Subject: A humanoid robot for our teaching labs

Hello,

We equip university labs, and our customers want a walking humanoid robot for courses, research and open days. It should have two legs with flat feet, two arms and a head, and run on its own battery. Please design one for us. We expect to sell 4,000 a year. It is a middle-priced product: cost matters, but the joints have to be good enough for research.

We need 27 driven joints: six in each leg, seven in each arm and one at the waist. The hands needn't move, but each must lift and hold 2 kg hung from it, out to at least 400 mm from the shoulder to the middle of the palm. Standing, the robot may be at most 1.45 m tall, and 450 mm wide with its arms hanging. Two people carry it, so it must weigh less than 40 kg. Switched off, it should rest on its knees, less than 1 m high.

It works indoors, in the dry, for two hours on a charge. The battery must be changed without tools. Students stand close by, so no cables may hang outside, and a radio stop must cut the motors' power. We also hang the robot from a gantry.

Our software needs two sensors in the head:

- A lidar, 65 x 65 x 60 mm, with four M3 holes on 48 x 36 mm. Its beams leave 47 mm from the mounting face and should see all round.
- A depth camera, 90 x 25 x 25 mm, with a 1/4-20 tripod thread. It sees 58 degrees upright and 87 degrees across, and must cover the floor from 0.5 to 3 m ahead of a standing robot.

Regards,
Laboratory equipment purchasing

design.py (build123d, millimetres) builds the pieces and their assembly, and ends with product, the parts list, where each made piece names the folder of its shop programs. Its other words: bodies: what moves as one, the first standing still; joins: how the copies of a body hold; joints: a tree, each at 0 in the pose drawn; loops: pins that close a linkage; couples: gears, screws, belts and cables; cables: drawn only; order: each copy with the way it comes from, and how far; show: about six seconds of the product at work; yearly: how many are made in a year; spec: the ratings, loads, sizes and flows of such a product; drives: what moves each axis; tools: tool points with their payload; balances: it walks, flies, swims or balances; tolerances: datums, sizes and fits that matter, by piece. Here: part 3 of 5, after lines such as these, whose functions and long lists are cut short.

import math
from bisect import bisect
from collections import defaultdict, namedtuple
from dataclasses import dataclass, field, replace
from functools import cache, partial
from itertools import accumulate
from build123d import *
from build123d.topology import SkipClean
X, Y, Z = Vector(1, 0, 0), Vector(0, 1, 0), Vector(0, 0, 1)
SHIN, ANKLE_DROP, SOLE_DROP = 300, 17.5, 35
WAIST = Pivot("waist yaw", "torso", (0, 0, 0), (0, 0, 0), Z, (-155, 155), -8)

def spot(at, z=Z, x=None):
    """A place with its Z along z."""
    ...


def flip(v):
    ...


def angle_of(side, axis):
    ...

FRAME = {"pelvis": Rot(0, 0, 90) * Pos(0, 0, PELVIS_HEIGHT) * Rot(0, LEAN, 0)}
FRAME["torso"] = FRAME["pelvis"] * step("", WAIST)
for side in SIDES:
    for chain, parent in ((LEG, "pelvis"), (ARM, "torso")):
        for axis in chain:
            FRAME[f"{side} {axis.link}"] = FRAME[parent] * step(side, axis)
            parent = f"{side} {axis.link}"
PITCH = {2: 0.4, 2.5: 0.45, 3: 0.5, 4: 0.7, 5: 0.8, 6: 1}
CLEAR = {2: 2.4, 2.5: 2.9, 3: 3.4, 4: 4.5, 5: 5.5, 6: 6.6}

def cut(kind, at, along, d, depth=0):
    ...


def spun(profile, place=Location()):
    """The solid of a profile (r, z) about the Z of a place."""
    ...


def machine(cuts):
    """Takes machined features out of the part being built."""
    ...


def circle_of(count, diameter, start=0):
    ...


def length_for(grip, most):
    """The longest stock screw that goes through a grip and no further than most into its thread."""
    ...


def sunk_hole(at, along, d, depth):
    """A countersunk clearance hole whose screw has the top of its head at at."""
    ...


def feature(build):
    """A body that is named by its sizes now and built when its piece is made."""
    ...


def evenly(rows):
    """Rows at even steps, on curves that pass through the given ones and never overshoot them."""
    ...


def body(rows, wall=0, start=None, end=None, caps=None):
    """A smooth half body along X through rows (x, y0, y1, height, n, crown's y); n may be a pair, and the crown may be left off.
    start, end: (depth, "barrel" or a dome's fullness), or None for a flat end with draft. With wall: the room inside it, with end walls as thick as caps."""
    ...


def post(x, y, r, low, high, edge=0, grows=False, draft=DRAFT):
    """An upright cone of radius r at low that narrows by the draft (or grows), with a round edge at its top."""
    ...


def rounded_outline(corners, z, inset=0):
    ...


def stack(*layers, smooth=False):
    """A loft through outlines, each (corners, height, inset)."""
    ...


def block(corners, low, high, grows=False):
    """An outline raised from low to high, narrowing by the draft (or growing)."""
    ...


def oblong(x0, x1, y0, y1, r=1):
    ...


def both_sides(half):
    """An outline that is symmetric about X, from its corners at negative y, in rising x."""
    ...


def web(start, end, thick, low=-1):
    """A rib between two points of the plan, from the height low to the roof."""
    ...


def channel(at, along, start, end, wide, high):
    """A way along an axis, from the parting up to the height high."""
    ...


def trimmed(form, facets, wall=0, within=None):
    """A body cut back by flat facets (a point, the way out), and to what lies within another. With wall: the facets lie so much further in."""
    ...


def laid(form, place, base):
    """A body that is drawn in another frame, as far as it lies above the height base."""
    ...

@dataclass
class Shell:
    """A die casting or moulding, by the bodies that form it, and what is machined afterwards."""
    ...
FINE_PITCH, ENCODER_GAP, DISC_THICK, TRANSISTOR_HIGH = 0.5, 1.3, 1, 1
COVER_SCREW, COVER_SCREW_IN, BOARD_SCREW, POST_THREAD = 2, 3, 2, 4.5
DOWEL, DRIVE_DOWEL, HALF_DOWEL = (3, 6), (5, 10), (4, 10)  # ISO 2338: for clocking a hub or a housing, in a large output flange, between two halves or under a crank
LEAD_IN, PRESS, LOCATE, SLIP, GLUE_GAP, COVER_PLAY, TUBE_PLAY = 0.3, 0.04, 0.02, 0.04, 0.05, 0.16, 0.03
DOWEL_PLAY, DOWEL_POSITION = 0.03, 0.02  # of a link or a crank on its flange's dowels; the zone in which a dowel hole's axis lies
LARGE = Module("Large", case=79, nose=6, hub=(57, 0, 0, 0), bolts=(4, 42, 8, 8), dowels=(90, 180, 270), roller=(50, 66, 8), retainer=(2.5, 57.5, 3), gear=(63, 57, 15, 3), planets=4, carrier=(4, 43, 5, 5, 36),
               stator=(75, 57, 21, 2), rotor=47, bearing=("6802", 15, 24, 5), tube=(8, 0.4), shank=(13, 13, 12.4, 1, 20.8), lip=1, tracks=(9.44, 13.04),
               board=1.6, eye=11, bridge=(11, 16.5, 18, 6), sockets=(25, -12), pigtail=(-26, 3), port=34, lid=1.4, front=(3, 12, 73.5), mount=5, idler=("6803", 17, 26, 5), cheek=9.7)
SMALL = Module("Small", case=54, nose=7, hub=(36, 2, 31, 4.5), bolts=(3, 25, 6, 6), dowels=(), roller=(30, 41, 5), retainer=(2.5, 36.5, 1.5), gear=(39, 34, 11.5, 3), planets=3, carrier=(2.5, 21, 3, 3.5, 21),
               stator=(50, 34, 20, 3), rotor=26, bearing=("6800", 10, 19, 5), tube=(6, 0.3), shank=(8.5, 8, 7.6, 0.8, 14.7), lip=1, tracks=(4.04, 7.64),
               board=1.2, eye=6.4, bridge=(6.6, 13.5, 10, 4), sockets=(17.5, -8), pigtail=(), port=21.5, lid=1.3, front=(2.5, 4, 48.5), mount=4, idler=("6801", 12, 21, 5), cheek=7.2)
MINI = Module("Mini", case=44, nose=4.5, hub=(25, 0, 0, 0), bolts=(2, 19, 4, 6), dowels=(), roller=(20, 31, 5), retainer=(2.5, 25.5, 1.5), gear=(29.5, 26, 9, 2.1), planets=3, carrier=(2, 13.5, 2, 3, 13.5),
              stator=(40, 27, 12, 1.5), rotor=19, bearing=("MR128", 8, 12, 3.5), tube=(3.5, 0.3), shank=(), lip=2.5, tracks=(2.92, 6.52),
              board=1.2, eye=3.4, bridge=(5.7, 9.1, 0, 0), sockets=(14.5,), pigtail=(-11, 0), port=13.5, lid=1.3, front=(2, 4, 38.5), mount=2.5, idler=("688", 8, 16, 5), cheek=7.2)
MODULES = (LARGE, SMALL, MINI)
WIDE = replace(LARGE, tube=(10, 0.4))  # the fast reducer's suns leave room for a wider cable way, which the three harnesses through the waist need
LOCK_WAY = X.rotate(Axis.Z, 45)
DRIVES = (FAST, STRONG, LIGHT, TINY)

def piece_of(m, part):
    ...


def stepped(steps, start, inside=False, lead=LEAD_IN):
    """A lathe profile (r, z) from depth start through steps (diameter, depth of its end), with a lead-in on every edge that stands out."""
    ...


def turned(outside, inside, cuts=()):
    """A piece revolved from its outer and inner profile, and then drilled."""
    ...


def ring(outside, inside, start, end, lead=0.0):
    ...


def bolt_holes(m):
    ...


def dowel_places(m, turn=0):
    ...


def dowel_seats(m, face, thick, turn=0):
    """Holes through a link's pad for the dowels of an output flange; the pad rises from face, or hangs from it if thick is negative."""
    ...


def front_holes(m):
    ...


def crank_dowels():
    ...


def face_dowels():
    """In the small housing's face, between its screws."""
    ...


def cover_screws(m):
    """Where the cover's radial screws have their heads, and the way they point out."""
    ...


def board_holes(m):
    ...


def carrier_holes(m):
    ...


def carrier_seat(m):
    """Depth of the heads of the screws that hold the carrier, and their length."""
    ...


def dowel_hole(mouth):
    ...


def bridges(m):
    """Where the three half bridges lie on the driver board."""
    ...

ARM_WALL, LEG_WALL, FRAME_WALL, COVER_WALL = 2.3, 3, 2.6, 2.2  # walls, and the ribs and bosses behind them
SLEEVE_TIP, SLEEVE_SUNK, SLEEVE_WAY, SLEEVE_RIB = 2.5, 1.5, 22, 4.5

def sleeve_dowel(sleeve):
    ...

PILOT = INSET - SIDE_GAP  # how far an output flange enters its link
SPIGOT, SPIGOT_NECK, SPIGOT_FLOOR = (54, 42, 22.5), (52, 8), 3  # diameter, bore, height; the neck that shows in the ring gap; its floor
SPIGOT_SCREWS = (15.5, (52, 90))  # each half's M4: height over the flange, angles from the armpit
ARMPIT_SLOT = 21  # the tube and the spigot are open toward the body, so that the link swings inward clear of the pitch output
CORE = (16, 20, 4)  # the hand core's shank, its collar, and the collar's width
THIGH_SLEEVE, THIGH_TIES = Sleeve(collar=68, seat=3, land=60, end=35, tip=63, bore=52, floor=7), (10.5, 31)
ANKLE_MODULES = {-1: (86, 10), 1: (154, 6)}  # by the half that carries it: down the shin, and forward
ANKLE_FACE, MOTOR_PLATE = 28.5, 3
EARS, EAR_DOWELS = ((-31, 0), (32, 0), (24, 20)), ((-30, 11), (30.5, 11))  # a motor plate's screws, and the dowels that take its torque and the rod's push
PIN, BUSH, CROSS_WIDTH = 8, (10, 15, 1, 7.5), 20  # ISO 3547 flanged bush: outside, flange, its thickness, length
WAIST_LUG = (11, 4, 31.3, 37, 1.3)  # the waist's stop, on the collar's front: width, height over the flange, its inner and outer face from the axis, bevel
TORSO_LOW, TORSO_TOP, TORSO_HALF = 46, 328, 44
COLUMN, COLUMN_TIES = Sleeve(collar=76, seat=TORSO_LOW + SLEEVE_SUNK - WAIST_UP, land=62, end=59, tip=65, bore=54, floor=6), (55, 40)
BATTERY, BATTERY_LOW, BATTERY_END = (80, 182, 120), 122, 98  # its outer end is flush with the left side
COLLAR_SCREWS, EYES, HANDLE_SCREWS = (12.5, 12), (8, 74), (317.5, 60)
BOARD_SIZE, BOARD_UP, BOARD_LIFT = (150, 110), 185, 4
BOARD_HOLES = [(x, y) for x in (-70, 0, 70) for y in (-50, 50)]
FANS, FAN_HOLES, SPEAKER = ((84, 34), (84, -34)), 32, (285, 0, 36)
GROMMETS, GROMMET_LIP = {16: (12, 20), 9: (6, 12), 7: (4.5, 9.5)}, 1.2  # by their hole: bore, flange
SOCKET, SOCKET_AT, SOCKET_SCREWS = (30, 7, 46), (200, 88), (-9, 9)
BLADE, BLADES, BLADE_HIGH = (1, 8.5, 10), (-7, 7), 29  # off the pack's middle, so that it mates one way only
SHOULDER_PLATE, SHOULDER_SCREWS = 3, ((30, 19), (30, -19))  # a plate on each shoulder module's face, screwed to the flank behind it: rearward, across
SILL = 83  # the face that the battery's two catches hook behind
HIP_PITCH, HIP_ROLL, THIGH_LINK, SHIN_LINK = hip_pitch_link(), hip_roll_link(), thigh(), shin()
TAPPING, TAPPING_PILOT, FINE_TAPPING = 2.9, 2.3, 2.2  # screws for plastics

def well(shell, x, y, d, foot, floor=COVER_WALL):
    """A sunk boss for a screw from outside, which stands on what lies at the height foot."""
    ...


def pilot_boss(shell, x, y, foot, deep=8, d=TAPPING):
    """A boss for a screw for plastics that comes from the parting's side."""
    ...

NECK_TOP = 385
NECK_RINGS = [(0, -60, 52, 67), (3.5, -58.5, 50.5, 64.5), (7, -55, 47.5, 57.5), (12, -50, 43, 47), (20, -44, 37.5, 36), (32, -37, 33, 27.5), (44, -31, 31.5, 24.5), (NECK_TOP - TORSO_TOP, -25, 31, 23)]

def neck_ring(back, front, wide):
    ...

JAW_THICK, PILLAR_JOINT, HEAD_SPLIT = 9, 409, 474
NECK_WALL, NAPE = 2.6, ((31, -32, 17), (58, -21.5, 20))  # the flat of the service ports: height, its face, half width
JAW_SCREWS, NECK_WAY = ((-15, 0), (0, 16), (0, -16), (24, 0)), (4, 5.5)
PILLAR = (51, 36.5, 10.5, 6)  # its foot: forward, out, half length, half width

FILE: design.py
PILLAR_SCREWS = [(PILLAR[0] + x, y * PILLAR[1]) for y in (1, -1) for x in (-5.3, 5.3)]  # M3, into brass inserts; each pillar's lead runs between its two
PILLAR_SPIGOT, PILLAR_FLOOR, PILLAR_WAY, INSERT = (2, 3), 4, 3.4, (4, 6)  # the jaw's spigot: how far in, how high; the tray's floor over it; the lead's hole; an insert
JAW_WALL, JAW_FLOOR = 3, 4
# Sections of a horn and of a pillar: level, their four corners from the inner rear one round by the front, and the corners' radius
PILLAR_FOOT = (*(v for x, y in ((-1, -1), (1, -1), (1, 1), (-1, 1)) for v in (PILLAR[0] + x * PILLAR[2], PILLAR[1] + y * PILLAR[3])), 4.5)
HORN = [(0, -16, 14, 62.5, 1, 62.5, 43.4, 38, 43.4, 4.5), (8, 0, 19, 62.2, 6, 62.2, 43.1, 38.8, 43.1, 4.5), (12, 23, 24.5, 62, 15, 62, 43, 39.2, 43, 4.5), (17, 36, 28.8, 61.8, 25, 61.8, 42.8, 39.8, 42.8, 4.5),
        (PILLAR_JOINT - NECK_TOP, *PILLAR_FOOT)]
SWEEP = [(4, 24, 28, 79, 27, 65, 51.5, 8, 51.5, 9), (22, 33, 29, 68, 28.5, 63.6, 48.5, 22, 49.5, 7), (34, 37.5, 29.5, 63.6, 29.3, 62.8, 45.6, 35, 46, 5.5), (48, 39.7, 30, 62.2, 30, 62.2, 44.3, 39.7, 44.3, 4.8),
         (HEAD_SPLIT - PILLAR_JOINT, *PILLAR_FOOT)]


def neck():
    rows, top = evenly(NECK_RINGS), NECK_TOP - TORSO_TOP
    leans = [math.atan2(a[3] - b[3] + b[1] - a[1], 2 * (b[0] - a[0])) for a, b in zip(rows[:1] + rows, rows[1:])] + [0]
    inside = [(neck_ring(*sizes), min(z - NECK_WALL * math.sin(lean), top - NECK_WALL), NECK_WALL * math.cos(lean)) for (z, *sizes), lean in zip(rows, leans)]
    shell = Shell([stack(*((neck_ring(*sizes), z, 0) for z, *sizes in rows), smooth=True)], [stack(*inside, smooth=True)])
    shell.ways.append(post(NECK_WAY[0], 0, NECK_WAY[1], top - 6, top + 2))
    nape = lambda wall: stack(*((oblong(-70, face, -wide, wide, 3), z - wall, -wall) for z, face, wide in NAPE))
    shell.dents.append(nape(0))
    shell.lugs.append(nape(NECK_WALL))
    for x, y in ((a * COLLAR_SCREWS[0], b * COLLAR_SCREWS[1]) for a in (1, -1) for b in (1, -1)):  # the jaw covers their wells
        well(shell, x, y, 4, 0, 3.5)
    for x, y in JAW_SCREWS:
        shell.lugs.append(post(x, y, 2.9, top - 12, top + 5, grows=True))
        shell.dents.append(post(x, y, TAPPING_PILOT / 2 - 0.1, top - 10, top + 1, grows=True))
    return shell


def pillar_outline(y, sizes=PILLAR_FOOT):
    return [(forward, y * out, sizes[-1]) for forward, out in zip(sizes[:-1:2], sizes[1::2])][::y]


def swept(sections, y, wall=0, lower=0, short=0):
    """A horn or a pillar. With wall: the room in it, which lies so much lower and ends so far short."""
    last = sections[-1][0]
    return stack(*((pillar_outline(y, sizes), z - lower - (short - lower) * (z / last) ** 4, wall) for z, *sizes in evenly(sections)), smooth=True)


JAW_PLAN = both_sides([(-22, -20, 9), (2, -23, 30), (61, -36, 6)])
JAW_RIBS = [((-20, 8.5), (60, 8.5)), ((30, 8.5), (30, 38)), ((0, 16), (42, 28))]  # on each side


def jaw():
    high, roof = PILLAR_JOINT - NECK_TOP, JAW_THICK - JAW_WALL
    shell = Shell([stack((JAW_PLAN, 0, 0), (JAW_PLAN, JAW_THICK - 2, 1), (JAW_PLAN, JAW_THICK, 3))], [stack((JAW_PLAN, -0.5, JAW_WALL), (JAW_PLAN, roof - 1.5, JAW_WALL + 0.6), (JAW_PLAN, roof, JAW_WALL + 2.1))])
    top = high + PILLAR_SPIGOT[1]
    for y in (1, -1):
        shell.outer += [swept(HORN, y), stack((pillar_outline(y), high - 1, PILLAR_SPIGOT[0]), (pillar_outline(y), top, PILLAR_SPIGOT[0] + 0.1))]
        shell.room.append(swept(HORN, y, JAW_WALL - 0.4, 1.5, 6.5))
        shell.ways.append(post(PILLAR[0], y * PILLAR[1], PILLAR_WAY / 2 + 0.2, high - 7, top + 1))
        shell.lugs += [web((x0, y * y0), (x1, y * y1), 2.2) for (x0, y0), (x1, y1) in JAW_RIBS]
    shell.ways.append(channel((PILLAR[0], 0, 0), Y, -13, 13, 4, 4))  # the leads pass under the ribs
    shell.dents += [post(x, y, INSERT[0] / 2, top - INSERT[1] - 1, top + 1, grows=True, draft=0) for x, y in PILLAR_SCREWS]
    for x, y in JAW_SCREWS:
        well(shell, x, y, TAPPING, 0, JAW_FLOOR)
    return shell


HEAD_ENDS = dict(start=(112, 1.8), end=(46, 2.4))
HEAD_REAR, HEAD_FRONT, HEAD_HALF, CROWN_HIGH, TRAY_DEEP = -72, 89, 55.5, 51, 27
HEAD_SCREWS = ((-46, 16), (-46, -16), (16, 43), (16, -43))
LIDAR, LIDAR_BASE, LIDAR_PLATE = (4, 0, 500), (65, 39, 44, 21), 1.5  # its bracket's underside; base: side, height; dome: diameter, height
LIDAR_SPACER = (6, 10)  # its beams leave 47 from its mounting face, so they pass 4 under the tray all round
WINDOW_HALF, WINDOW_SPLIT = 45, 66  # the tray is open over the camera's field: half its width; the core forms it behind this line, the cavity in front
LIDAR_EARS = ((-32, 8), (-32, -8), (28.5, 37), (28.5, -37))
CAMERA, CAMERA_SIZE, CAMERA_DIP = (56, 0, HEAD_SPLIT), (25, 90, 25), 48
CAMERA_LENSES = (-32.5, -17.5, 11.5, 32.5)  # RealSense D435: colour, first imager, projector, and the second imager on a base of 50
CAMERA_FIELD, CAMERA_APEX = 58, 5  # the upright angle that it sees, from so far behind its glass
TRIPOD = (6.35, 1.27, 6.35)  # ISO 1222 tripod thread, 1/4-20: diameter, pitch, the screw's length


def head_half(up):
    rows = [(x, -HEAD_HALF, HEAD_HALF, *((CROWN_HIGH, 2.3) if up > 0 else (TRAY_DEEP, 3))) for x in (HEAD_REAR, HEAD_FRONT)]
    return Shell([body(rows, **HEAD_ENDS)], [body(rows, COVER_WALL, **HEAD_ENDS)])


def crown():
    shell = head_half(1)
    for x, y in HEAD_SCREWS:
        pilot_boss(shell, x, y, 0, 22)
    for x, y in LIDAR_EARS:
        pilot_boss(shell, x, y, LIDAR[2] + LIDAR_PLATE - HEAD_SPLIT, 5.6, FINE_TAPPING)
    return shell

def head_tray():
    shell, deep, floor = head_half(-1), HEAD_SPLIT - PILLAR_JOINT, PILLAR_SPIGOT[1] + PILLAR_FLOOR
    for y in (1, -1):
        shell.outer.append(swept(SWEEP, y))
        shell.room.append(swept(SWEEP, y, 2, 1, floor))
        shell.dents.append(stack((pillar_outline(y), deep - PILLAR_SPIGOT[1], PILLAR_SPIGOT[0]), (pillar_outline(y), deep + 1, PILLAR_SPIGOT[0] - 0.1)))
        shell.ways.append(post(PILLAR[0], y * PILLAR[1], PILLAR_WAY / 2 + 0.1, deep - floor - 1, deep))
    shell.ways += [post(x, y, CLEAR[3] / 2 + 0.1, deep - floor - 1, deep) for x, y in PILLAR_SCREWS]
    half, apex = LIDAR_BASE[0] / 2 + 1.4, X * CAMERA[0] + X.rotate(Axis.Y, -CAMERA_DIP) * (CAMERA_SIZE[0] / 2 - CAMERA_APEX)
    brow, sill = ((apex, X.rotate(Axis.Y, way * (90 + CAMERA_FIELD / 2) - CAMERA_DIP)) for way in (1, -1))
    shell.ways += [block(oblong(LIDAR[0] - half, LIDAR[0] + half, -half, half, 13.4), 10, 35), trimmed(block(oblong(CAMERA[0], WINDOW_SPLIT + 2, -WINDOW_HALF, WINDOW_HALF), 4, 35), [sill])]
    shell.dents.append(trimmed(block(oblong(WINDOW_SPLIT, HEAD_FRONT + 5, -WINDOW_HALF, WINDOW_HALF), 4, 35, grows=True), [brow]))
    for x, y in HEAD_SCREWS:
        well(shell, x, y, TAPPING, 0)
    return shell


RIM = [(380, -14, 14), (390, -37, 20), (430, -42, 2), (430, -35, 2), (408, -29, 30), (394, -10, 10)]  # up and out; it stands in front of the pillars, round the point of the teardrop
RIM_AT, RIM_THICK, RIM_FADE = 62.5, 3.5, (411, 7.5)  # from this height on, its horns thin out into the pillars at this angle
NECK, JAW, CROWN, HEAD_TRAY = neck(), jaw(), crown(), head_tray()
FACE_RIM = Shell([stack((both_sides(RIM), 0, 0), (both_sides(RIM), 2, 0.1), (both_sides(RIM), RIM_THICK, 1.2))],
                 dents=[laid(block(oblong(-5, 21, -50, 50), 0, 5), Pos(RIM_FADE[0], 0, RIM_THICK) * Rot(0, RIM_FADE[1], 0), 0)])

HANDLE = [(-TORSO_HALF, -66, 0.5), (-TORSO_HALF, -54, 0.5), (-68, -54, 4), (-80, -42, 4), (-80, 42, 4), (-68, 54, 4), (-TORSO_HALF, 54, 0.5), (-TORSO_HALF, 66, 0.5), (-71, 66, 8), (-90, 45, 8), (-90, -45, 8), (-71, -66, 8)]
HANDLE_THICK = 15
HANDLE_GRIP = 22
HANDLE_CUTS = [c for y in (HANDLE_SCREWS[1], -HANDLE_SCREWS[1]) for c in (cut("spot", (-86, y, HANDLE_THICK / 2), X, 7.5, 86 - TORSO_HALF - HANDLE_GRIP), cut("drill", (-TORSO_HALF - HANDLE_GRIP, y, HANDLE_THICK / 2), X, CLEAR[4], HANDLE_GRIP + 0.5))]


def plate(outline, thick, holes=(), cuts=()):
    """A flat piece on z = 0, with holes (x, y, diameter) and machined features."""
    with BuildPart() as piece:
        with BuildSketch():
            add(Face(rounded_outline(outline, 0)))
            for x, y, d in holes:
                with Locations((x, y)):
                    Circle(d / 2, mode=Mode.SUBTRACT)
        extrude(amount=thick, dir=Z)
        machine(cuts)
    return piece.part


def make_handle():
    return plate(HANDLE, HANDLE_THICK, cuts=HANDLE_CUTS)


# Sensor bracket: the lidar hangs under its flat part, and the camera, upside down, under a tab that is bent down in front
LIDAR_HOLES = [(LIDAR[0] + x, y) for x in (-24, 24) for y in (-18, 18)]
TAB_HALF, TAB_RADIUS, TAB_K, DIP = 13, 1.5, 0.38, math.radians(CAMERA_DIP)
TAB_SEAT = Vector(CAMERA) + Z.rotate(Axis.Y, CAMERA_DIP) * (CAMERA_SIZE[2] / 2)
TAB_RUN, TAB_SETBACK = (LIDAR[2] - TAB_SEAT.Z) / math.sin(DIP), TAB_RADIUS * math.tan(DIP / 2)
TAB_AT, TAB_BEND = TAB_SEAT.X - TAB_RUN * math.cos(DIP) - TAB_SETBACK, DIP * (TAB_RADIUS + TAB_K * LIDAR_PLATE)
TAB_HOLE = TAB_AT + TAB_BEND + TAB_RUN - TAB_SETBACK
LIDAR_PLAN = both_sides([(-37, -13, 4), (-24, -23, 6), (17, -23, 4), (23.5, -42, 4), (33.5, -42, 4), (39, -TAB_HALF, 3), (TAB_HOLE + 8, -TAB_HALF, 4)])
LIDAR_PLATE_HOLES = [*((x, y, CLEAR[3]) for x, y in LIDAR_HOLES), *((x, y, CLEAR[2.5]) for x, y in LIDAR_EARS), (LIDAR[0], 0, 24), (TAB_HOLE, 0, CLEAR[6] + 0.4)]


def make_sensor_bracket():
    blank, hinge_line = plate(LIDAR_PLAN, LIDAR_PLATE, LIDAR_PLATE_HOLES), Axis((TAB_AT, 0, -TAB_RADIUS), Y)
    with BuildPart() as bracket:
        add(blank.split(Plane.YZ.offset(TAB_AT), Keep.BOTTOM))
        with BuildSketch(Plane.YZ.offset(TAB_AT)):
            Rectangle(2 * TAB_HALF, LIDAR_PLATE, align=(Align.CENTER, Align.MIN))
        revolve(axis=hinge_line, revolution_arc=CAMERA_DIP)
        add(blank.split(Plane.YZ.offset(TAB_AT + TAB_BEND), Keep.TOP).translate(-X * TAB_BEND).rotate(hinge_line, CAMERA_DIP))
    return bracket.part


# Waist column, thigh sleeve and arm spigot: each is bolted to an output flange, whose face is at z = 0, and clamped by the next link
COLUMN_STEPS = [(COLUMN.collar, -24), (72, -21), (82, PILOT)]
# The pelvis's lug runs in a groove under the column, whose ends stop the waist just past its range
GROOVE, GROOVE_TOP, GROOVE_CORNER = (60, 78), WAIST_LUG[1] + 0.5, 2.5
BRIDGE_AT, BRIDGE_ARC = 270, 360 - 2 * (WAIST.span[1] + 3)  # the wedge that stands between those ends: the angles of its middle and of its width
BRIDGE_TIP = WAIST_LUG[0] / 2 / math.sin(math.radians(BRIDGE_ARC / 2))  # from the axis, so that its flanks lie flat on the lug's


def sleeve_profiles(sleeve, foot=None):
    """foot: its steps under the land, if it has more than the collar."""
    outside = [(sleeve.tip, -sleeve.end), (sleeve.land, -sleeve.seat), *(foot or [(sleeve.collar, PILOT)])]
    inside = [(sleeve.bore, -sleeve.floor), (SLEEVE_WAY, 0), (LARGE.hub[0], PILOT)]
    return stepped(outside, -sleeve.end - SLEEVE_TIP, lead=0.5), stepped(inside, -sleeve.end - SLEEVE_TIP, True)


def sleeve_cuts(sleeve):
    return [*(cut("drill", p - Z * 0.5, Z, CLEAR[LARGE.bolts[0]], sleeve.floor + 1) for p in bolt_holes(LARGE)), *dowel_seats(LARGE, (0, 0, 0), sleeve.floor), dowel_hole(sleeve_dowel(sleeve))]


def wedge(middle, arc, length, tip=0):
    """The corners of a wedge that opens by arc toward the angle middle, with its tip so far from the axis."""
    return [(X * tip + (X * reach).rotate(Axis.Z, turn)).rotate(Axis.Z, middle) for reach, turn in ((0, 0), (length, -arc / 2), (length, arc / 2))]


def make_waist_column():
    with BuildPart() as column:
        add(turned(*sleeve_profiles(COLUMN, COLUMN_STEPS), sleeve_cuts(COLUMN)))
        with BuildSketch(Plane.XY.offset(GROOVE_TOP)) as groove:
            Circle(GROOVE[1] / 2)
            Circle(GROOVE[0] / 2, mode=Mode.SUBTRACT)
            Polygon(*wedge(BRIDGE_AT, BRIDGE_ARC, GROOVE[1], BRIDGE_TIP), align=None, mode=Mode.SUBTRACT)
            fillet(groove.vertices(), GROOVE_CORNER)
        extrude(amount=-GROOVE_TOP - PILOT, mode=Mode.SUBTRACT)
    return column.part


def make_thigh_sleeve():
    return turned(*sleeve_profiles(THIGH_SLEEVE), sleeve_cuts(THIGH_SLEEVE))


def spigot_profiles():
    """A cup, drawn with its mouth down. Its skirt is milled away but for the stop lug."""
    outside, bore, high = SPIGOT
    return stepped([SPIGOT_NECK, (outside - SLIP, high)], -STOP_HIGH), stepped([(STOP_BORE, -PILOT), (SMALL.hub[0], 0), (SPIGOT_WAY, SPIGOT_FLOOR), (bore, high)], -STOP_HIGH, True, 0.2)


SPIGOT_WAY, SPIGOT_SILL = 14, SPIGOT_FLOOR + 0.5  # the harness's hole, and the floor of the armpit slot
# Shoulder yaw stops just past each end of its range, where a lug of the spigot meets the head of a cap screw in the housing's face
STOP_HIGH, STOP_BORE, STOP_AT, STOP_ARC = SMALL.nose - 0.4, 39, 135, 44  # the lug: its height, its bore, and the angles of its middle and of its width
STOP_SCREW = front_holes(SMALL)[2] - Z * SMALL.nose
SPIGOT_HEADS = [p - Z * (SPIGOT_FLOOR - 0.05) for p in bolt_holes(SMALL)]
SPIGOT_CUTS = [c for head in SPIGOT_HEADS for c in sunk_hole(head, Z, SMALL.bolts[0], SPIGOT_FLOOR + 0.4)]
SPIGOT_CUTS += [cut("tap through", out * (SPIGOT[0] / 2) - Z * SPIGOT_SCREWS[0], -out, 4, (SPIGOT[0] - SPIGOT[1]) / 2 + 0.5) for out in (X.rotate(Axis.Z, way * angle) for angle in SPIGOT_SCREWS[1] for way in (1, -1))]


def make_arm_spigot():
    with BuildPart() as spigot:
        add(turned(*spigot_profiles(), SPIGOT_CUTS))
        with BuildSketch(Plane.XY.offset(-SPIGOT_SILL)):
            Rectangle(SPIGOT[0], ARMPIT_SLOT, align=(Align.MIN, Align.CENTER))
        extrude(amount=-SPIGOT[2], mode=Mode.SUBTRACT)
        with BuildSketch(Plane.XY.offset(PILOT)):
            Circle(SPIGOT[0] / 2)
            Polygon(*wedge(STOP_AT, STOP_ARC, SPIGOT[0]), align=None, mode=Mode.SUBTRACT)
        extrude(amount=STOP_HIGH, mode=Mode.SUBTRACT)
    return spigot.part


# Hand: rubber moulded over an aluminium core. X runs from the wrist, Y toward the thumb, Z out of its back.
PALM = [(0.3, -24, 24, 1, 2.6), (14, -25, 26, 0.85, 2.6), (40, -35, 36, 0.8, 3), (62, -38, 38, 0.74, 3.2), (80, -37, 37, 0.66, 3.2)]
PALM_BACK, PALM_FRONT = 15, 14
KNUCKLE, FINGER_BENDS, FINGER_FIRST = 70, (12, 32), 34
FINGERS = ((27, 8.8, 24), (9, 8.8, 29), (-9.3, 8.5, 25), (-26.5, 7.6, 15))  # across, radius, length past the middle joint
THUMB = ((24, 18), 42, 58, 9.6)  # root, angle, length, radius
CORE_IN, CORE_OUT = 44, 6


@feature
def digit(at, along, length, r, tip):
    """A tapered rod with a ball of radius tip at its end."""
    with BuildPart() as rod:
        with BuildSketch(Plane.XZ):
            with BuildLine():
                Polyline((0, length + tip), (0, 0), (r, 0), (tip, length))
                RadiusArc((tip, length), (0, length + tip), -tip)
            make_face()
        revolve(axis=Axis.Z)
    return rod.part.solid().moved(spot(at, along, Y.cross(along) if abs(Vector(along).Y) < 0.1 else Z))


def finger_line():
    """The fingers' middle line in side view: knuckle, middle joint, and the way on from there."""
    first, second = (X.rotate(Axis.Y, a) for a in FINGER_BENDS)
    return Vector(KNUCKLE, 0, 0), Vector(KNUCKLE, 0, 0) + first * FINGER_FIRST, second


def core_profile():
    shank, collar, width = CORE
    return stepped([(collar, -CORE_OUT), (shank, 12), (12, 22), (shank, 28), (12, 38), (shank, CORE_IN)], -CORE_OUT - width)


def make_hand_core():
    return turned(core_profile(), [(0, CORE_OUT + CORE[2]), (0, -CORE_IN)])


CORE_PLACE = spot((0, 0, 0), -X, Z)


@cache
def hand_skin():
    (knuckle, joint, onward), ((x, y), angle, length, r) = finger_line(), THUMB
    with BuildPart() as hand:
        for high, turn in ((PALM_BACK, False), (PALM_FRONT, True)):
            half = body([(x0, y0, y1, high * h, n) for x0, y0, y1, h, n in PALM], end=(9, 2))()
            add(half.mirror(Plane.XY) if turn else half, clean=False)
        for across, thick, last in FINGERS:
            add(digit(knuckle + Y * across - (joint - knuckle) * 0.2, joint - knuckle, 1.2 * FINGER_FIRST, thick - 0.6, thick - 0.3)(), clean=False)
            add(digit(joint + Y * across, onward, last, thick - 0.8, thick - 1.8)(), clean=False)
        add(digit((x, y - 6, 0), X.rotate(Axis.Z, angle), length, r, r - 1.4)(), clean=False)
    return hand.part


def make_hand(right=False):
    with BuildPart() as hand:
        add(hand_skin(), clean=False)
        add(make_hand_core().moved(CORE_PLACE), mode=Mode.SUBTRACT, clean=False)
    return hand.part if right else hand.part.mirror(Plane.XZ)


# Ankle and foot, in the foot's frame but for cover, plate and pads
CRANK, BALL_OUT = 30, 28.5  # the foot's lever is as long as the crank
LEVER_RISE, CRANK_SWING = 10, 56  # both stand square to the rod in the middle of the ankle's range
HEEL_BALL = (-X * CRANK).rotate(Axis.Y, LEVER_RISE)  # from the pitch axis
CRANK_THICK, BALL_STAND, ROD, ROD_END = 5, 7.5, 6, (15, 4.5, 21, 8.5, 9)  # rod end: head, its width, length from the ball, shank, thread depth
STUD, STUDS = 5, {"Crank ball stud": CRANK_THICK, "Heel ball stud": 10}  # thread, and its length
PAD_THICK, PAD_PLATE, SOLE_THICK = 4, 1, 8  # each rubber pad is bonded to a plate, and the screws clamp that
SOLE_AT = PAD_THICK + PAD_PLATE - SOLE_DROP
HEEL, TOE, FOOT_HALF = -66, 142, 36
CROSS_LENGTH = 22
YOKE_GAP = CROSS_LENGTH / 2 + BUSH[2] + 0.25
YOKE_HALF = BALL_OUT - BALL_STAND
YOKE_REAR, YOKE_TOP, YOKE_TOE, YOKE_FLOOR, YOKE_BASE = -36, 29, 40, -14, SOLE_AT + SOLE_THICK  # its toe backs the sole plate
YOKE = [(YOKE_REAR, YOKE_BASE, 0.5), (YOKE_TOE, YOKE_BASE, 0.5), (YOKE_TOE, YOKE_BASE + 3, 1), (YOKE_GAP + 9, YOKE_BASE + 12, 4), (YOKE_GAP + 9, 8, 3), (YOKE_GAP, 8, 1), (YOKE_GAP, YOKE_FLOOR, 3), (-YOKE_GAP, YOKE_FLOOR, 3),
        (-YOKE_GAP, 8, 1), (-21, 9.5, 2), (-23, YOKE_TOP, 6), (YOKE_REAR, YOKE_TOP, 6)]
YOKE_SCREWS = ((-27, 12), (-27, -12), (-3, 0), (16.5, 16.5), (16.5, -16.5))
FOOT_SCREWS, FOOT_SCREW_SEAT = ((88, 18), (88, -18), (-48, 0)), 2.6  # the cover's lie under the pads, where the plate is little bent
FOOT = [(HEEL, -31, 31, 34, 3.6), (-20, -33.5, 33.5, 41, 4), (28, -35, 35, 41, 3.4), (72, -FOOT_HALF, FOOT_HALF, 26, 3), (TOE, -35.5, 35.5, 17, 3.4)]
FOOT_ENDS = dict(start=(29, "barrel"), end=(34, "barrel"))
SOLE = both_sides([(HEEL + 4.5, -27, 26), (30, -31.4, 100), (TOE - 4.5, -31.4, 31)])
PADS = {"heel": both_sides([(HEEL + 1, -30, 29), (-18, -32, 2)]), "toe": both_sides([(46, -34.5, 2), (TOE - 1, -34.5, 34)])}
PAD_SCREWS = {"heel": ((-56, 0), (-40, 19), (-40, -19)), "toe": ((66, 26), (66, 0), (66, -26), (110, 24), (110, 0), (110, -24), (130, 11), (130, -11))}
TREAD = 11  # pitch of the pits in the soles


def foot_cover():
    shell = Shell([body(FOOT, **FOOT_ENDS)], [body(FOOT, 2, **FOOT_ENDS)], ways=[block(oblong(YOKE_REAR - 4, 25, -29, 29, 7), 12, 50)])
    for x, y in FOOT_SCREWS:
        pilot_boss(shell, x, y, SOLE_THICK, 9.5 if x > 0 else 14)
    return shell


def pad(name):
    """A sole pad with a tread of triangular pits and a well for each screw, whose head lies 2.35 under the tread; it is drawn with its tread up."""
    corners = PADS[name]
    room = Face(rounded_outline(corners, 0, 6))
    shell = Shell([stack((corners, 0, 0), (corners, PAD_THICK - 1, 0.1), (corners, PAD_THICK, 1))])
    shell.ways += [post(x, y, 3.3, -0.3, PAD_THICK + 0.3) for x, y in PAD_SCREWS[name]]
    for i in range(12):
        for j in range(-6, 7):
            way = 1 if (i + j) % 2 else -1
            x, y = corners[0][0] + 8 + i * TREAD * 0.87 - way * 1.3, j * TREAD / 2
            if room.is_inside((x, y, 0)) and all(math.dist((x, y), p) > 8 for p in PAD_SCREWS[name]):
                shell.dents.append(block([(x + p.X, y + p.Y, 0.6) for p in circle_of(3, 8, 90 - 90 * way)], PAD_THICK - 1.5, PAD_THICK + 1, grows=True))
    return shell


FOOT_COVER, HEEL_PAD, TOE_PAD = foot_cover(), pad("heel"), pad("toe")
SOLE_CUTS = [c for x, y in YOKE_SCREWS for c in sunk_hole((x, y, 0.1), Z, 4, SOLE_THICK + 0.4)] + [c for x, y in FOOT_SCREWS for c in (cut("drill", (x, y, 0), Z, CLEAR[3], SOLE_THICK + 0.5), cut("spot", (x, y, 0), Z, 6.2, FOOT_SCREW_SEAT))]
SOLE_CUTS += [cut("tap through", (x, y, 0), Z, 3, SOLE_THICK + 0.3) for places in PAD_SCREWS.values() for x, y in places]


def make_sole_plate():
    return plate(SOLE, SOLE_THICK, cuts=SOLE_CUTS)


def pad_holes(name):
    return [(x, y, CLEAR[3]) for x, y in PAD_SCREWS[name]]


def make_pad_plate(name):
    return plate(PADS[name], PAD_PLATE, pad_holes(name))


# The yoke and the cross are lengths of their outlines, which lie in the plane of X and up
YOKE_CUTS = [cut("ream", (YOKE_GAP + 9.5, 0, YOKE_HALF), -X, BUSH[0], YOKE_GAP + 11 - YOKE_REAR), *(cut("tap", (HEEL_BALL.X, ANKLE_DROP + HEEL_BALL.Z, z), way, STUD, STUDS["Heel ball stud"] + 1) for z, way in ((0, Z), (2 * YOKE_HALF, -Z))),
             *(cut("tap", (x, YOKE_BASE, YOKE_HALF + y), Y, 4, 8.7) for x, y in YOKE_SCREWS)]
CROSS = oblong(-CROSS_LENGTH / 2, CROSS_LENGTH / 2, -9.5, ANKLE_DROP + 8, 1.5)
CROSS_CUTS = [cut("ream", (0, ANKLE_DROP, CROSS_WIDTH + 0.5), -Z, PIN, CROSS_WIDTH + 1), cut("ream", (CROSS_LENGTH / 2 + 0.5, 0, CROSS_WIDTH / 2), -X, PIN, CROSS_LENGTH + 1)]
PIN_LOCKS = (((0, ANKLE_DROP + 8, CROSS_WIDTH / 2), Y, 4), ((0, 0, 0), -Z, 6))  # the two pins' set screws: mouth, way out, length
CROSS_CUTS += [cut("tap through", at, -out, 4, length + 1) for at, out, length in PIN_LOCKS]


def make_foot_yoke():
    return plate(YOKE, 2 * YOKE_HALF, cuts=YOKE_CUTS)


def make_ankle_cross():
    return plate(CROSS, CROSS_WIDTH, cuts=CROSS_CUTS)


MOTOR_PLAN = both_sides([(-34.5, -15, 4), (-21, -25, 8), (27, -25, 5), (36.5, -10, 5)])
MOTOR_HOLES = [(0, 0, SMALL.hub[0] + 1.5), *((x, side, CLEAR[3]) for x, y in EARS for side in sorted({y, -y}))]  # one plate serves either way up
MOTOR_CUTS = [c for p in front_holes(SMALL) for c in sunk_hole(p + Z * (MOTOR_PLATE - 0.05), -Z, SMALL.front[0], MOTOR_PLATE + 0.4)]
MOTOR_CUTS += [cut("ream", p.rotate(Axis.Z, 90) + Z * MOTOR_PLATE, -Z, DOWEL[0] + LOCATE, MOTOR_PLATE + 0.25) for p in face_dowels()]
MOTOR_CUTS += [cut("ream", (x, way * y, MOTOR_PLATE), -Z, HALF_DOWEL[0] + LOCATE, MOTOR_PLATE + 0.25) for x, y in EAR_DOWELS for way in (1, -1)]
CRANK_PLAN = [(-17.3, -17.3, 17), (9, -17.3, 17), (CRANK + 6, -6, 5.5), (CRANK + 6, 6, 5.5), (9, 17.3, 17), (-17.3, 17.3, 17)]
CRANK_HOLES = [(0, 0, 10)]
CRANK_CUTS = [cut("tap through", (CRANK, 0, CRANK_THICK), -Z, STUD, CRANK_THICK + 0.3), *(c for p in bolt_holes(SMALL) for c in sunk_hole(p + Z * (CRANK_THICK - 0.05), -Z, 3, CRANK_THICK + 0.4))]
CRANK_CUTS += [cut("ream", p + Z * CRANK_THICK, -Z, HALF_DOWEL[0] + DOWEL_PLAY, CRANK_THICK + 1) for p in crank_dowels()]


SHOULDER_PLAN = both_sides([(-28.5, -28.5, 28.2), (10, -28.5, 30), (36, -25, 6)])
SHOULDER_CUTS = [c for d, places in ((SMALL.front[0], front_holes(SMALL)), (3, SHOULDER_SCREWS)) for p in places for c in sunk_hole(Vector(p) + Z * (SHOULDER_PLATE - 0.05), -Z, d, SHOULDER_PLATE + 0.4)]


def make_shoulder_plate():
    return plate(SHOULDER_PLAN, SHOULDER_PLATE, MOTOR_HOLES[:1], SHOULDER_CUTS)


def make_motor_plate():
    return plate(MOTOR_PLAN, MOTOR_PLATE, MOTOR_HOLES, MOTOR_CUTS)


def make_crank():
    return plate(CRANK_PLAN, CRANK_THICK, CRANK_HOLES, CRANK_CUTS)


# ---------------------------------------------------------------- bought units
def cuboid(x, y, z, r=0.0, cuts=()):
    """A block about Z that stands on z = 0."""
    return plate(oblong(-x / 2, x / 2, -y / 2, y / 2, max(r, 0.3)), z, cuts=cuts)


LATCH, LATCH_SLIT, LATCH_PADDLE = (30, 2.5, 50, 1.5), 1, (11, 5)  # each of the battery's catches: width, thickness, length, overlap; the slit beside it; its finger piece
CONTACT = (3.4, 0.3)  # the height of a slot for a blade, and the thickness of the two sprung leaves in it


def make_battery():
    """Its outer end lies at y = 0. Two sprung catches hook behind the frame's sills; the power button is above the grip. The socket's blades float between leaves in its inner end, and carry none of its weight."""
    (thick, long, high), (wide, blade, arm, overlap), (slot, leaf) = BATTERY, LATCH, CONTACT
    catch, under, travel = SILL - BATTERY_END - 0.4, high / 2 - blade, 3 * overlap
    with BuildPart() as pack:
        with BuildSketch(Plane.XZ):
            RectangleRounded(thick, high, 5)
        extrude(amount=long)
        with BuildSketch(Plane.XZ):
            SlotOverall(50, 16)
            with Locations((0, 30)):
                Circle(6)
        extrude(amount=6, mode=Mode.SUBTRACT)
        with BuildSketch(Plane.XZ.offset(6)), Locations((0, 30)):
            Circle(5.5)
        extrude(amount=-5)
        for way in (1, -1):
            side = lambda *corners: [(y, way * z) for y, z in corners][::way]
            paddle, deep = high / 2 - LATCH_PADDLE[0], LATCH_PADDLE[1]
            with BuildSketch(Plane.YZ):
                Polygon(*side((0, high / 2), (-arm, high / 2), (-arm, under - travel), (-deep - 1, under - travel), (-deep - 1, paddle - travel), (0, paddle - travel)), align=None)
            extrude(amount=wide / 2 + LATCH_SLIT, both=True, mode=Mode.SUBTRACT)
            with BuildSketch(Plane.YZ):
                Polygon(*side((0, high / 2), (catch, high / 2), (catch, high / 2 + 1.3 + overlap), (catch - 10, high / 2), (-arm, high / 2), (-arm, under), (-deep, under), (-deep, paddle), (0, paddle)), align=None)
            extrude(amount=wide / 2, both=True)
            with BuildSketch(Plane.XZ), Locations((0, way * (high / 2 + paddle) / 2)):
                SlotOverall(wide - 6, 7)
            extrude(amount=3, mode=Mode.SUBTRACT)
        slots = [(FRAME_WALL - TORSO_HALF + BLADE_HIGH, SOCKET_AT[0] + x - BATTERY_LOW - high / 2) for x in BLADES]
        with BuildSketch(Plane.XZ.offset(long)), Locations(*slots):
            Rectangle(BLADE[2] + 2, slot)
        extrude(amount=-BLADE[1] - 1, mode=Mode.SUBTRACT)
        with BuildSketch(Plane.XZ.offset(long - 2)), Locations(*slots), GridLocations(0, BLADE[0] + leaf, 1, 2):
            Rectangle(BLADE[2] - 2, leaf)
        extrude(amount=1 - BLADE[1])
    return pack.part


COMPUTER, HEAT_SINK, FAN, FINS = (55, 40, 4), (60, 44, 11), (40, 10), 11
COMPUTER_AT = (0, 0)


def make_computer():
    return cuboid(*COMPUTER, 1.5)


def make_heat_sink():
    with BuildPart() as sink:
        Box(*HEAT_SINK, align=(Align.CENTER, Align.CENTER, Align.MIN))
        with Locations((0, 0, 2.5)), GridLocations(0, HEAT_SINK[1] / FINS, 1, FINS - 1):
            Box(HEAT_SINK[0], 2.6, HEAT_SINK[2], align=(Align.CENTER, Align.CENTER, Align.MIN), mode=Mode.SUBTRACT)
    return sink.part


def make_fan():
    with BuildPart() as fan:
        with BuildSketch():
            RectangleRounded(FAN[0], FAN[0], 3)
            Circle(18.5, mode=Mode.SUBTRACT)
            Circle(9)
            with PolarLocations(14, 7):
                Rectangle(12, 1.6, rotation=20)
            with GridLocations(FAN_HOLES, FAN_HOLES, 2, 2):
                Circle(CLEAR[3] / 2, mode=Mode.SUBTRACT)
        extrude(amount=FAN[1])
    return fan.part


def make_speaker():
    r = SPEAKER[2] / 2
    return turned([(r, 0), (r, 9), (r - 2, 9), (4, 5), (0, 6)], [(0, 0)])


def make_lidar():
    """Upside down: its mounting face at z = 0, its dome below."""
    side, high, dome, more = LIDAR_BASE
    with BuildPart() as lidar:
        with BuildSketch():
            RectangleRounded(side, side, 12)
        extrude(amount=-high)
        with Locations((0, 0, dome / 2 - high - more)):
            Sphere(dome / 2)
        machine([cut("spot", (x - LIDAR[0], y, 0), -Z, 3, 5) for x, y in LIDAR_HOLES])
    return lidar.part


def make_lidar_spacer():
    return ring(LIDAR_SPACER[0], 3.2, 0, LIDAR_SPACER[1])


def make_insert():
    return ring(INSERT[0], 3, 0, INSERT[1])


def make_camera():
    """It looks along X."""
    with BuildPart() as camera:
        with BuildSketch(Plane.YZ):
            RectangleRounded(CAMERA_SIZE[1], CAMERA_SIZE[2], 12)
        extrude(amount=CAMERA_SIZE[0] / 2, both=True)
        machine([cut("spot", (CAMERA_SIZE[0] / 2, y, 0), -X, 8, 0.6) for y in CAMERA_LENSES] + [cut("spot", Z * (CAMERA_SIZE[2] / 2), -Z, TRIPOD[0], TRIPOD[2])])
    return camera.part


def make_grommet(hole):
    """Its groove lies between z = 0 and the frame's wall."""
    bore, flange = GROMMETS[hole]
    return turned(stepped([(flange, -FRAME_WALL), (hole, 0), (flange, GROMMET_LIP)], -FRAME_WALL - GROMMET_LIP), stepped([(bore, GROMMET_LIP)], -FRAME_WALL - GROMMET_LIP, True))


MICROPHONE = (6.5, 66, 42)  # diameter, length, rise


def make_microphone():
    """A stick on a clip whose pad lies at x = 0."""
    way = X.rotate(Axis.Y, -MICROPHONE[2])
    with BuildPart() as stick:
        add(digit(Vector(-8, -11, 0) - way * 26, way, MICROPHONE[1], MICROPHONE[0] / 2 - 0.5, MICROPHONE[0] / 2)())
        with BuildSketch(Plane.XY.offset(-4)):
            Polygon((0, 3), (2, 3), (2, -12), (-8, -12), (-8, -9), (0, -9), align=None)
        extrude(amount=8)
    return stick.part


def make_eye_bolt():
    with BuildPart() as eye:
        add(turned([(5.5, 3), (5.5, 0), (2.5, 0), (2.5, -8)], [(0, 3), (0, -8)]))
        with Locations(Pos(0, 0, 12.5) * Rot(90, 0, 0)):
            Torus(9, 2)
    return eye.part


def make_bush():
    """Its flange stands on z = 0, its body goes down."""
    outside, flange, thick, length = BUSH
    return turned(stepped([(flange, 0), (outside + PRESS, length - thick)], -thick, lead=0.2), stepped([(PIN + SLIP, length - thick)], -thick, True, 0.2))


BALL, BALL_NECK, BALL_COLLAR = 5.5, 6.5, 11  # the ball's radius, and two diameters
BALL_FLAT, BALL_KEY = 3.4, (4, 2.5)  # a stud is tightened by a hexagon socket in its ball's flat: across flats, depth


def make_ball_stud(length):
    """The ball's centre is the origin; its stud goes down."""
    neck, collar, thread_r = BALL_NECK / 2, BALL_COLLAR / 2, STUD / 2
    with BuildPart() as stud:
        add(turned([(neck, 0), (neck, 1.7 - BALL_STAND), (neck + 0.6, 1 - BALL_STAND), (collar, 0.7 - BALL_STAND), (collar, -BALL_STAND), (thread_r, -BALL_STAND), (thread_r, -BALL_STAND - length)], [(0, 0), (0, -BALL_STAND - length)]))
        Sphere(BALL)
        with Locations((0, 0, BALL_FLAT + 2)):
            Box(12, 12, 4, mode=Mode.SUBTRACT)
        with BuildSketch(Plane.XY.offset(BALL_FLAT)):
            RegularPolygon(BALL_KEY[0] / 2, 6, major_radius=False)
        extrude(amount=-BALL_KEY[1], mode=Mode.SUBTRACT)
    return stud.part


def make_rod_end():
    """The ball's centre is the origin; its shank runs along X."""
    head, width, length, shank, deep = ROD_END
    with BuildPart() as end:
        Cylinder(head / 2, width)
        add(spun([(0, 6), (2.1, 6), (shank / 2, 11), (shank / 2, length), (0, length)], spot((0, 0, 0), X)))
        Sphere(BALL + 0.02, mode=Mode.SUBTRACT)
        machine([cut("spot", (length, 0, 0), -X, ROD, deep + 1)])
    return end.part


def crank_pin(s, angle):
    """The ball on a crank that is raised by angle, in the shin's parting frame."""
    x, y = ANKLE_MODULES[s]
    return Vector(x, y, s * (ANKLE_FACE + CRANK_THICK + BALL_STAND)) + (-Y * CRANK).rotate(Axis.Z, -angle)


def heel_ball(s, pose=Location()):
    """The ball on the foot's yoke, likewise."""
    return (SHIN_LINK.place.inverse() * Pos(0, 0, -SHIN) * pose * Pos(HEEL_BALL - Y * (s * BALL_OUT))).position


ROD_SPAN = {s: round((crank_pin(s, LEVER_RISE) - heel_ball(s)).length) for s in ANKLE_MODULES}


def rod_length(s):
    return ROD_SPAN[s] - 2 * (ROD_END[2] - ROD_END[4])


def make_rod(s):
    """Threaded at both ends."""
    return turned(stepped([(ROD, 0)], -rod_length(s), lead=0.4), [(0, rod_length(s)), (0, 0)])


def make_main_board():
    return plate(oblong(-BOARD_SIZE[0] / 2, BOARD_SIZE[0] / 2, -BOARD_SIZE[1] / 2, BOARD_SIZE[1] / 2, 4), 1.6, [(x, y, 3.2) for x, y in BOARD_HOLES])


def make_battery_socket():
    with BuildPart() as socket:
        add(cuboid(*SOCKET, 1.5, [cut("spot", (x, 0, 0), Z, 3, 6.5) for x in SOCKET_SCREWS]))
        with Locations(*((x, -(SOCKET[1] + BLADE[1]) / 2, BLADE_HIGH) for x in BLADES)):
            Box(*BLADE)
    return socket.part


# ---------------------------------------------------------------- layout: every copy, its body, its joins and its step
SILVER, BLACK, GREY = "#c3c6ca paint", "#161618 paint", "#8b8f94 paint"
PIECES, COPIES, BODIES = {}, defaultdict(list), defaultdict(list)
JOINS, JOINTS, COUPLES, LOOPS, MOTORS, ORDER = [], [], [], [], [], []
PORTS = {}  # by joint: the module, the housing's body and place, the output's body and place, the housing, the flange


def made(name, material, finish):
    PIECES[name] = {"folder": name.lower().replace(" ", "_").replace("-", "_"), "material": material, "finish": finish}


def bought(name, unit, grams=None, finish="steel", material="steel", **more):
    PIECES[name] = {"bought": unit, **({"grams": grams, "finish": finish, "material": material} if grams else {}), **more}


def thread(male, d, start, end, pitch=None):
    return {"male": male, "d": d, "pitch": pitch or PITCH[d], "from": list(Vector(start)), "to": list(Vector(end))}


def put(piece, body_name, place):
    COPIES[piece].append(place)
    BODIES[body_name].append(name := f"{piece}-{len(COPIES[piece])}")
    return name


def point(place, at=(0, 0, 0)):
    return [round(v, 3) for v in (place * Pos(*Vector(at))).position]


def way_of(place, way=Z):
    return [round(v, 6) for v in (place * Pos(*Vector(way))).position - place.position]


def bring(copies, place=None, way=Z, travel=40):
    """A step of the order: these come in from that way."""
    return {"put": [copies] if isinstance(copies, str) else list(copies), **({"from": way_of(place, way), "travel": travel} if place else {})}


SCREW_NAMES = {"ISO4762": "Cap screw", "ISO10642": "Countersunk screw", "ISO7045": "Pan screw", "ISO7380": "Button screw", "ISO4026": "Set screw", "TAPPING": "Tapping screw"}
SCREW_KINDS = {}  # machine screws come with a locking patch; retainers, rod ends and ball studs are put in with threadlocker


def screws(body_name, standard, d, length, places, travel=0):
    """Puts screws in; gives one step for each way that they come from."""
    size = f"{d:g}x{length:g}" if standard == "TAPPING" else f"M{d:g}x{length:g}"
    SCREW_KINDS[name := f"{SCREW_NAMES[standard]} {size}"] = (standard, d, length)
    bought(name, f"{standard} {size}")
    ways = defaultdict(list)
    for place in places:
        ways[tuple(round(v, 3) + 0 for v in way_of(place))].append((put(name, body_name, place), place))
    return [bring([n for n, _ in same], same[0][1], Z, travel or length + 2) for same in ways.values()]

def dowels(body_name, size, places, pressed_in):
    """Presses m6 dowels, drawn at nominal size, into reamed holes; gives their step."""
    bought(name := "Dowel {}x{}".format(*size), "ISO2338 {}x{}".format(*size))
    copies = [put(name, body_name, place) for place in places]
    JOINS.extend([copy, pressed_in, "press"] for copy in copies)
    return bring(copies, places[0], Z, size[1] + 2)


GRAMS = {  # stator, magnet rotor, ring gear, planet set, crossed roller ring, the rotor's and the output's encoder ring
    "Large": (230, 94, 65, 160, 43, 4, 3.5), "Small": (112, 35, 25, 38, 11.5, 4, 1.2), "Mini": (44, 16, 10, 18, 7, 1.1, 1)}
SUN_GRAMS = {"Fast": 16, "Strong": 22, "Small": 9, "Mini": 1.4}
MOTOR_RATINGS = {"Large": "6.5 N m peak at 75 A, 4400 rpm", "Small": "1.7 N m peak at 25 A, 5700 rpm", "Mini": "0.25 N m peak at 4 A, 5300 rpm"}
for m in (*MODULES, WIDE):
    stator, rotor, *_, race, fast_ring, slow_ring = GRAMS[m.name]
    motor = f"frameless motor {m.stator[0]} x {m.stator[2]}, 48 V, {MOTOR_RATINGS[m.name]}, with winding thermistor"
    for part, finish in (("housing", "#1c1c1e anodised"), ("bearing carrier", "aluminium"), ("retainer", "#1c1c1e anodised"), ("flange", "#1c1c1e anodised")):
        made(piece_of(m, part), "aluminium 7075-T6" if part == "flange" else "aluminium 6061-T6", finish)
    PIECES[f"{m.name} housing"]["threads"] = [thread(False, m.thread, -Z * m.nose, -Z * m.roller_at, FINE_PITCH)]
    PIECES[f"{m.name} retainer"]["threads"] = [thread(True, m.thread, -Z * m.nose, -Z * m.roller_at, FINE_PITCH)]
    made(f"{m.name} rotor hub", "aluminium 7075-T6", "aluminium")
    made(piece_of(m, "guard tube"), "stainless steel 304", "stainless steel")
    made(f"{m.name} driver board", "FR4", "black plastic")
    bought(f"{m.name} stator", motor, stator, "copper", threads=[thread(False, BOARD_SCREW, p - Z * m.board_at, p - Z * (m.board_at - POST_THREAD)) for p in board_holes(m)])
    bought(f"{m.name} magnet rotor", motor, rotor)
    for part in ("inner", "outer"):
        bought(f"{m.name} roller {part} ring", "crossed roller bearing {} x {} x {}".format(*m.roller), race)
        bought(f"{m.name} rotor bearing {part}", *(("ball bearing MR128 8 x 12 x 3.5", 0.6) if m is MINI else (f"BEARING {m.bearing[0]}",)))
        bought(f"{m.name} idler bearing {part}", f"BEARING {m.idler[0]}")
    bought(f"{m.name} rotor encoder ring", f"multipole magnet ring {m.rotor + 6:g} x {m.rotor:g}, bonded NdFeB, for the rotor's encoder", fast_ring, "nickel", "NdFeB")
    bought(piece_of(m, "output encoder ring"), f"two-track nonius magnet disc {m.disc:g} x {m.tube[0]:g} on a steel back, for the output's encoder", slow_ring, "#303030 plastic", "ferrite")
    if m.shank:
        bought(f"{m.name} circlip", f"circlip DIN 471 {m.shank[1]} x {m.shank[3]}", round(m.shank[1] ** 2 / 320, 1), "blackened steel", "spring steel")
    if m.bridge[2]:
        bought(f"{m.name} gap pad", f"self-adhesive thermal gap pad {m.bridge[2]} x {m.bridge[3]} x {m.pad_thick + 0.5}, 12 W/mK", round(m.bridge[2] * m.bridge[3] * 0.014, 1), "#8f9499 rubber", "silicone")
for drive in DRIVES:
    m = drive.module
    unit = f"two-stage planetary reducer set {drive.stages[0] * drive.stages[1]:.3g}:1, ring {m.gear[0]:g}, {drive.peak} N m peak"
    holes = [thread(False, m.carrier[0], p - Z * m.gear_at, p - Z * (m.gear_at + 1.5 * m.carrier[0] + 0.8)) for p in carrier_holes(m)]
    for part, grams in (("ring gear", GRAMS[m.name][2]), ("sun gear", SUN_GRAMS[drive.name]), ("planet set", GRAMS[m.name][3])):
        bought(f"{drive.name} {part}", unit, grams, **({"threads": holes} if part == "planet set" else {}))


def joint_module(joint, drive, fixed, at, moving, out, axis, stub=False, way=1):
    """A module whose housing is at at, on the body fixed, and whose output is at out, on the body moving. Gives its group's name for the order."""
    m, rotor_body = drive.module, f"{joint} rotor"
    cover_name = f"{m.name} {'idler cover' if stub else 'cover'}"
    made(cover_name, "aluminium 6061-T6", "#1c1c1e anodised")
    own = lambda part, body_name, place: put(piece_of(m, part), body_name, place)
    housing, carrier, retainer, stator, outer = (own(p, fixed, at) for p in ("housing", "bearing carrier", "retainer", "stator", "roller outer ring"))
    hub, magnets, fast_ring = (own(p, rotor_body, at) for p in ("rotor hub", "magnet rotor", "rotor encoder ring"))
    flange, inner, tube, slow_ring = (own(p, moving, out) for p in ("flange", "roller inner ring", "guard tube", "output encoder ring"))
    ring_gear, sun, planets = put(f"{drive.name} ring gear", fixed, at), put(f"{drive.name} sun gear", rotor_body, at), put(f"{drive.name} planet set", moving, out)
    cover, board = put(cover_name, fixed, at), own("driver board", fixed, at * Pos(0, 0, -m.board_at) * Rot(180, 0, 0))
    seats = [at * Pos(0, 0, -m.bearing_at - k * m.bearing[3]) for k in (1, 2)]
    races = [(own("rotor bearing inner", rotor_body, seat), own("rotor bearing outer", fixed, seat)) for seat in seats]
    pads = [own("gap pad", fixed, at * Rot(180, 0, 0) * Pos(x, y, m.skirt_at + TRANSISTOR_HIGH)) for x, y in bridges(m).values() if m.bridge[2]]
    # Sliding fits with retaining compound. A set screw keys the ring gear, a hexagon the sun (a flat in the mini), and its pins the carrier.
    JOINS.extend([[carrier, housing, "glue"], [ring_gear, housing, "glue"], [stator, housing, "glue"], [magnets, hub, "glue"], [fast_ring, hub, "glue"], [sun, hub, "glue"], [tube, flange, "glue"], [slow_ring, tube, "glue"],
                  *([race, carrier, "glue"] for _, race in races), *([pad, cover, "glue"] for pad in pads)])
    front, rear, (depth, length) = partial(bring, place=at, way=Z, travel=m.length + 10), partial(bring, place=at, way=-Z, travel=m.length + 10), carrier_seat(m)
    lock = length_for(0, m.case / 2 - m.lock - 0.2)
    rotor = [rear(f"@{joint} rotor"), front(sun)]
    if m.shank:  # the sun goes in first, and the circlip shuts the bearings' inner rings and the hub in against its collar
        rotor = [*rotor[::-1], {"put": [own("circlip", rotor_body, at * Pos(0, 0, -m.clip_at - m.shank[3]))], "in_place": "opened"}]
    pins = [dowels(moving, DRIVE_DOWEL, [out * Pos(p - Z * (DRIVE_DOWEL[1] / 2)) for p in dowel_places(m)], flange)] if m.dowels else []
    # The motor's leads are drawn through the board as it goes onto the stator, and soldered from the open rear. The onward harness is then plugged in and threaded, and the cover goes on.
    ORDER.extend([
        {"group": f"{joint} rotor", "steps": [bring(hub), rear(magnets), rear(fast_ring)]},
        {"group": f"{joint} output", "steps": [bring(flange), *pins, rear([inner, outer]), rear(planets), *screws(moving, "ISO4762", m.carrier[0], length, [out * Pos(p - Z * depth) for p in carrier_holes(m)]), rear(tube)]},
        *[{"group": f"{joint} cover", "steps": [bring(cover), front(pads)]}] * bool(pads),
        {"group": f"{joint} module", "steps": [bring(housing), rear(carrier), *map(rear, races), rear(stator), *rotor, front(ring_gear),
                                               *screws(fixed, "ISO4026", m.mount, lock, [at * spot(LOCK_WAY * (m.lock + lock) - Z * m.mount_at, LOCK_WAY)]),
                                               front(f"@{joint} output"), front(retainer), rear(slow_ring), rear(board),
                                               *screws(fixed, "ISO7045", BOARD_SCREW, 5, [at * spot(p - Z * m.skirt_at, -Z) for p in board_holes(m)]), rear(f"@{joint} cover" if pads else cover),
                                               *screws(fixed, "ISO10642", COVER_SCREW, 6, [at * spot(p, o) for p, o in cover_screws(m)])]}])
    JOINTS.append({"name": rotor_body, "type": "hinge", "on": fixed, "moves": rotor_body, "at": point(at, -Z * m.bearing_at - Z * m.bearing[3]), "axis": axis})
    COUPLES.append({"follows": rotor_body, "drive": joint, "ratio": round(way * drive.stages[0] * drive.stages[1], 2), "between": [sun, planets], "unit": True})
    MOTORS.append({"joint": joint, "by": [stator, magnets], "rated": drive.rated, "peak": drive.peak, "speed": round(math.degrees(drive.speed)), "brake": False})
    PORTS[joint] = (m, fixed, at, moving, out, housing, flange)
    return f"@{joint} module"


def hinge(side, pivot, parent, at=None):
    """Lists an axis, with its range measured from the kneeling pose, and gives its direction."""
    name, link = (f"{side} {n}".strip() for n in (pivot.name, pivot.link))
    axis = way_of(FRAME[link], -flip(pivot.way) if side == "right" else pivot.way)
    JOINTS.append({"name": name, "type": "hinge", "on": parent, "moves": link, "at": at or point(FRAME[link]), "axis": axis, "range": [a - angle_of(side, pivot) for a in pivot.span]})
    return axis


HALVES = {}  # by piece: its link, its half, and whether it is the right limb's
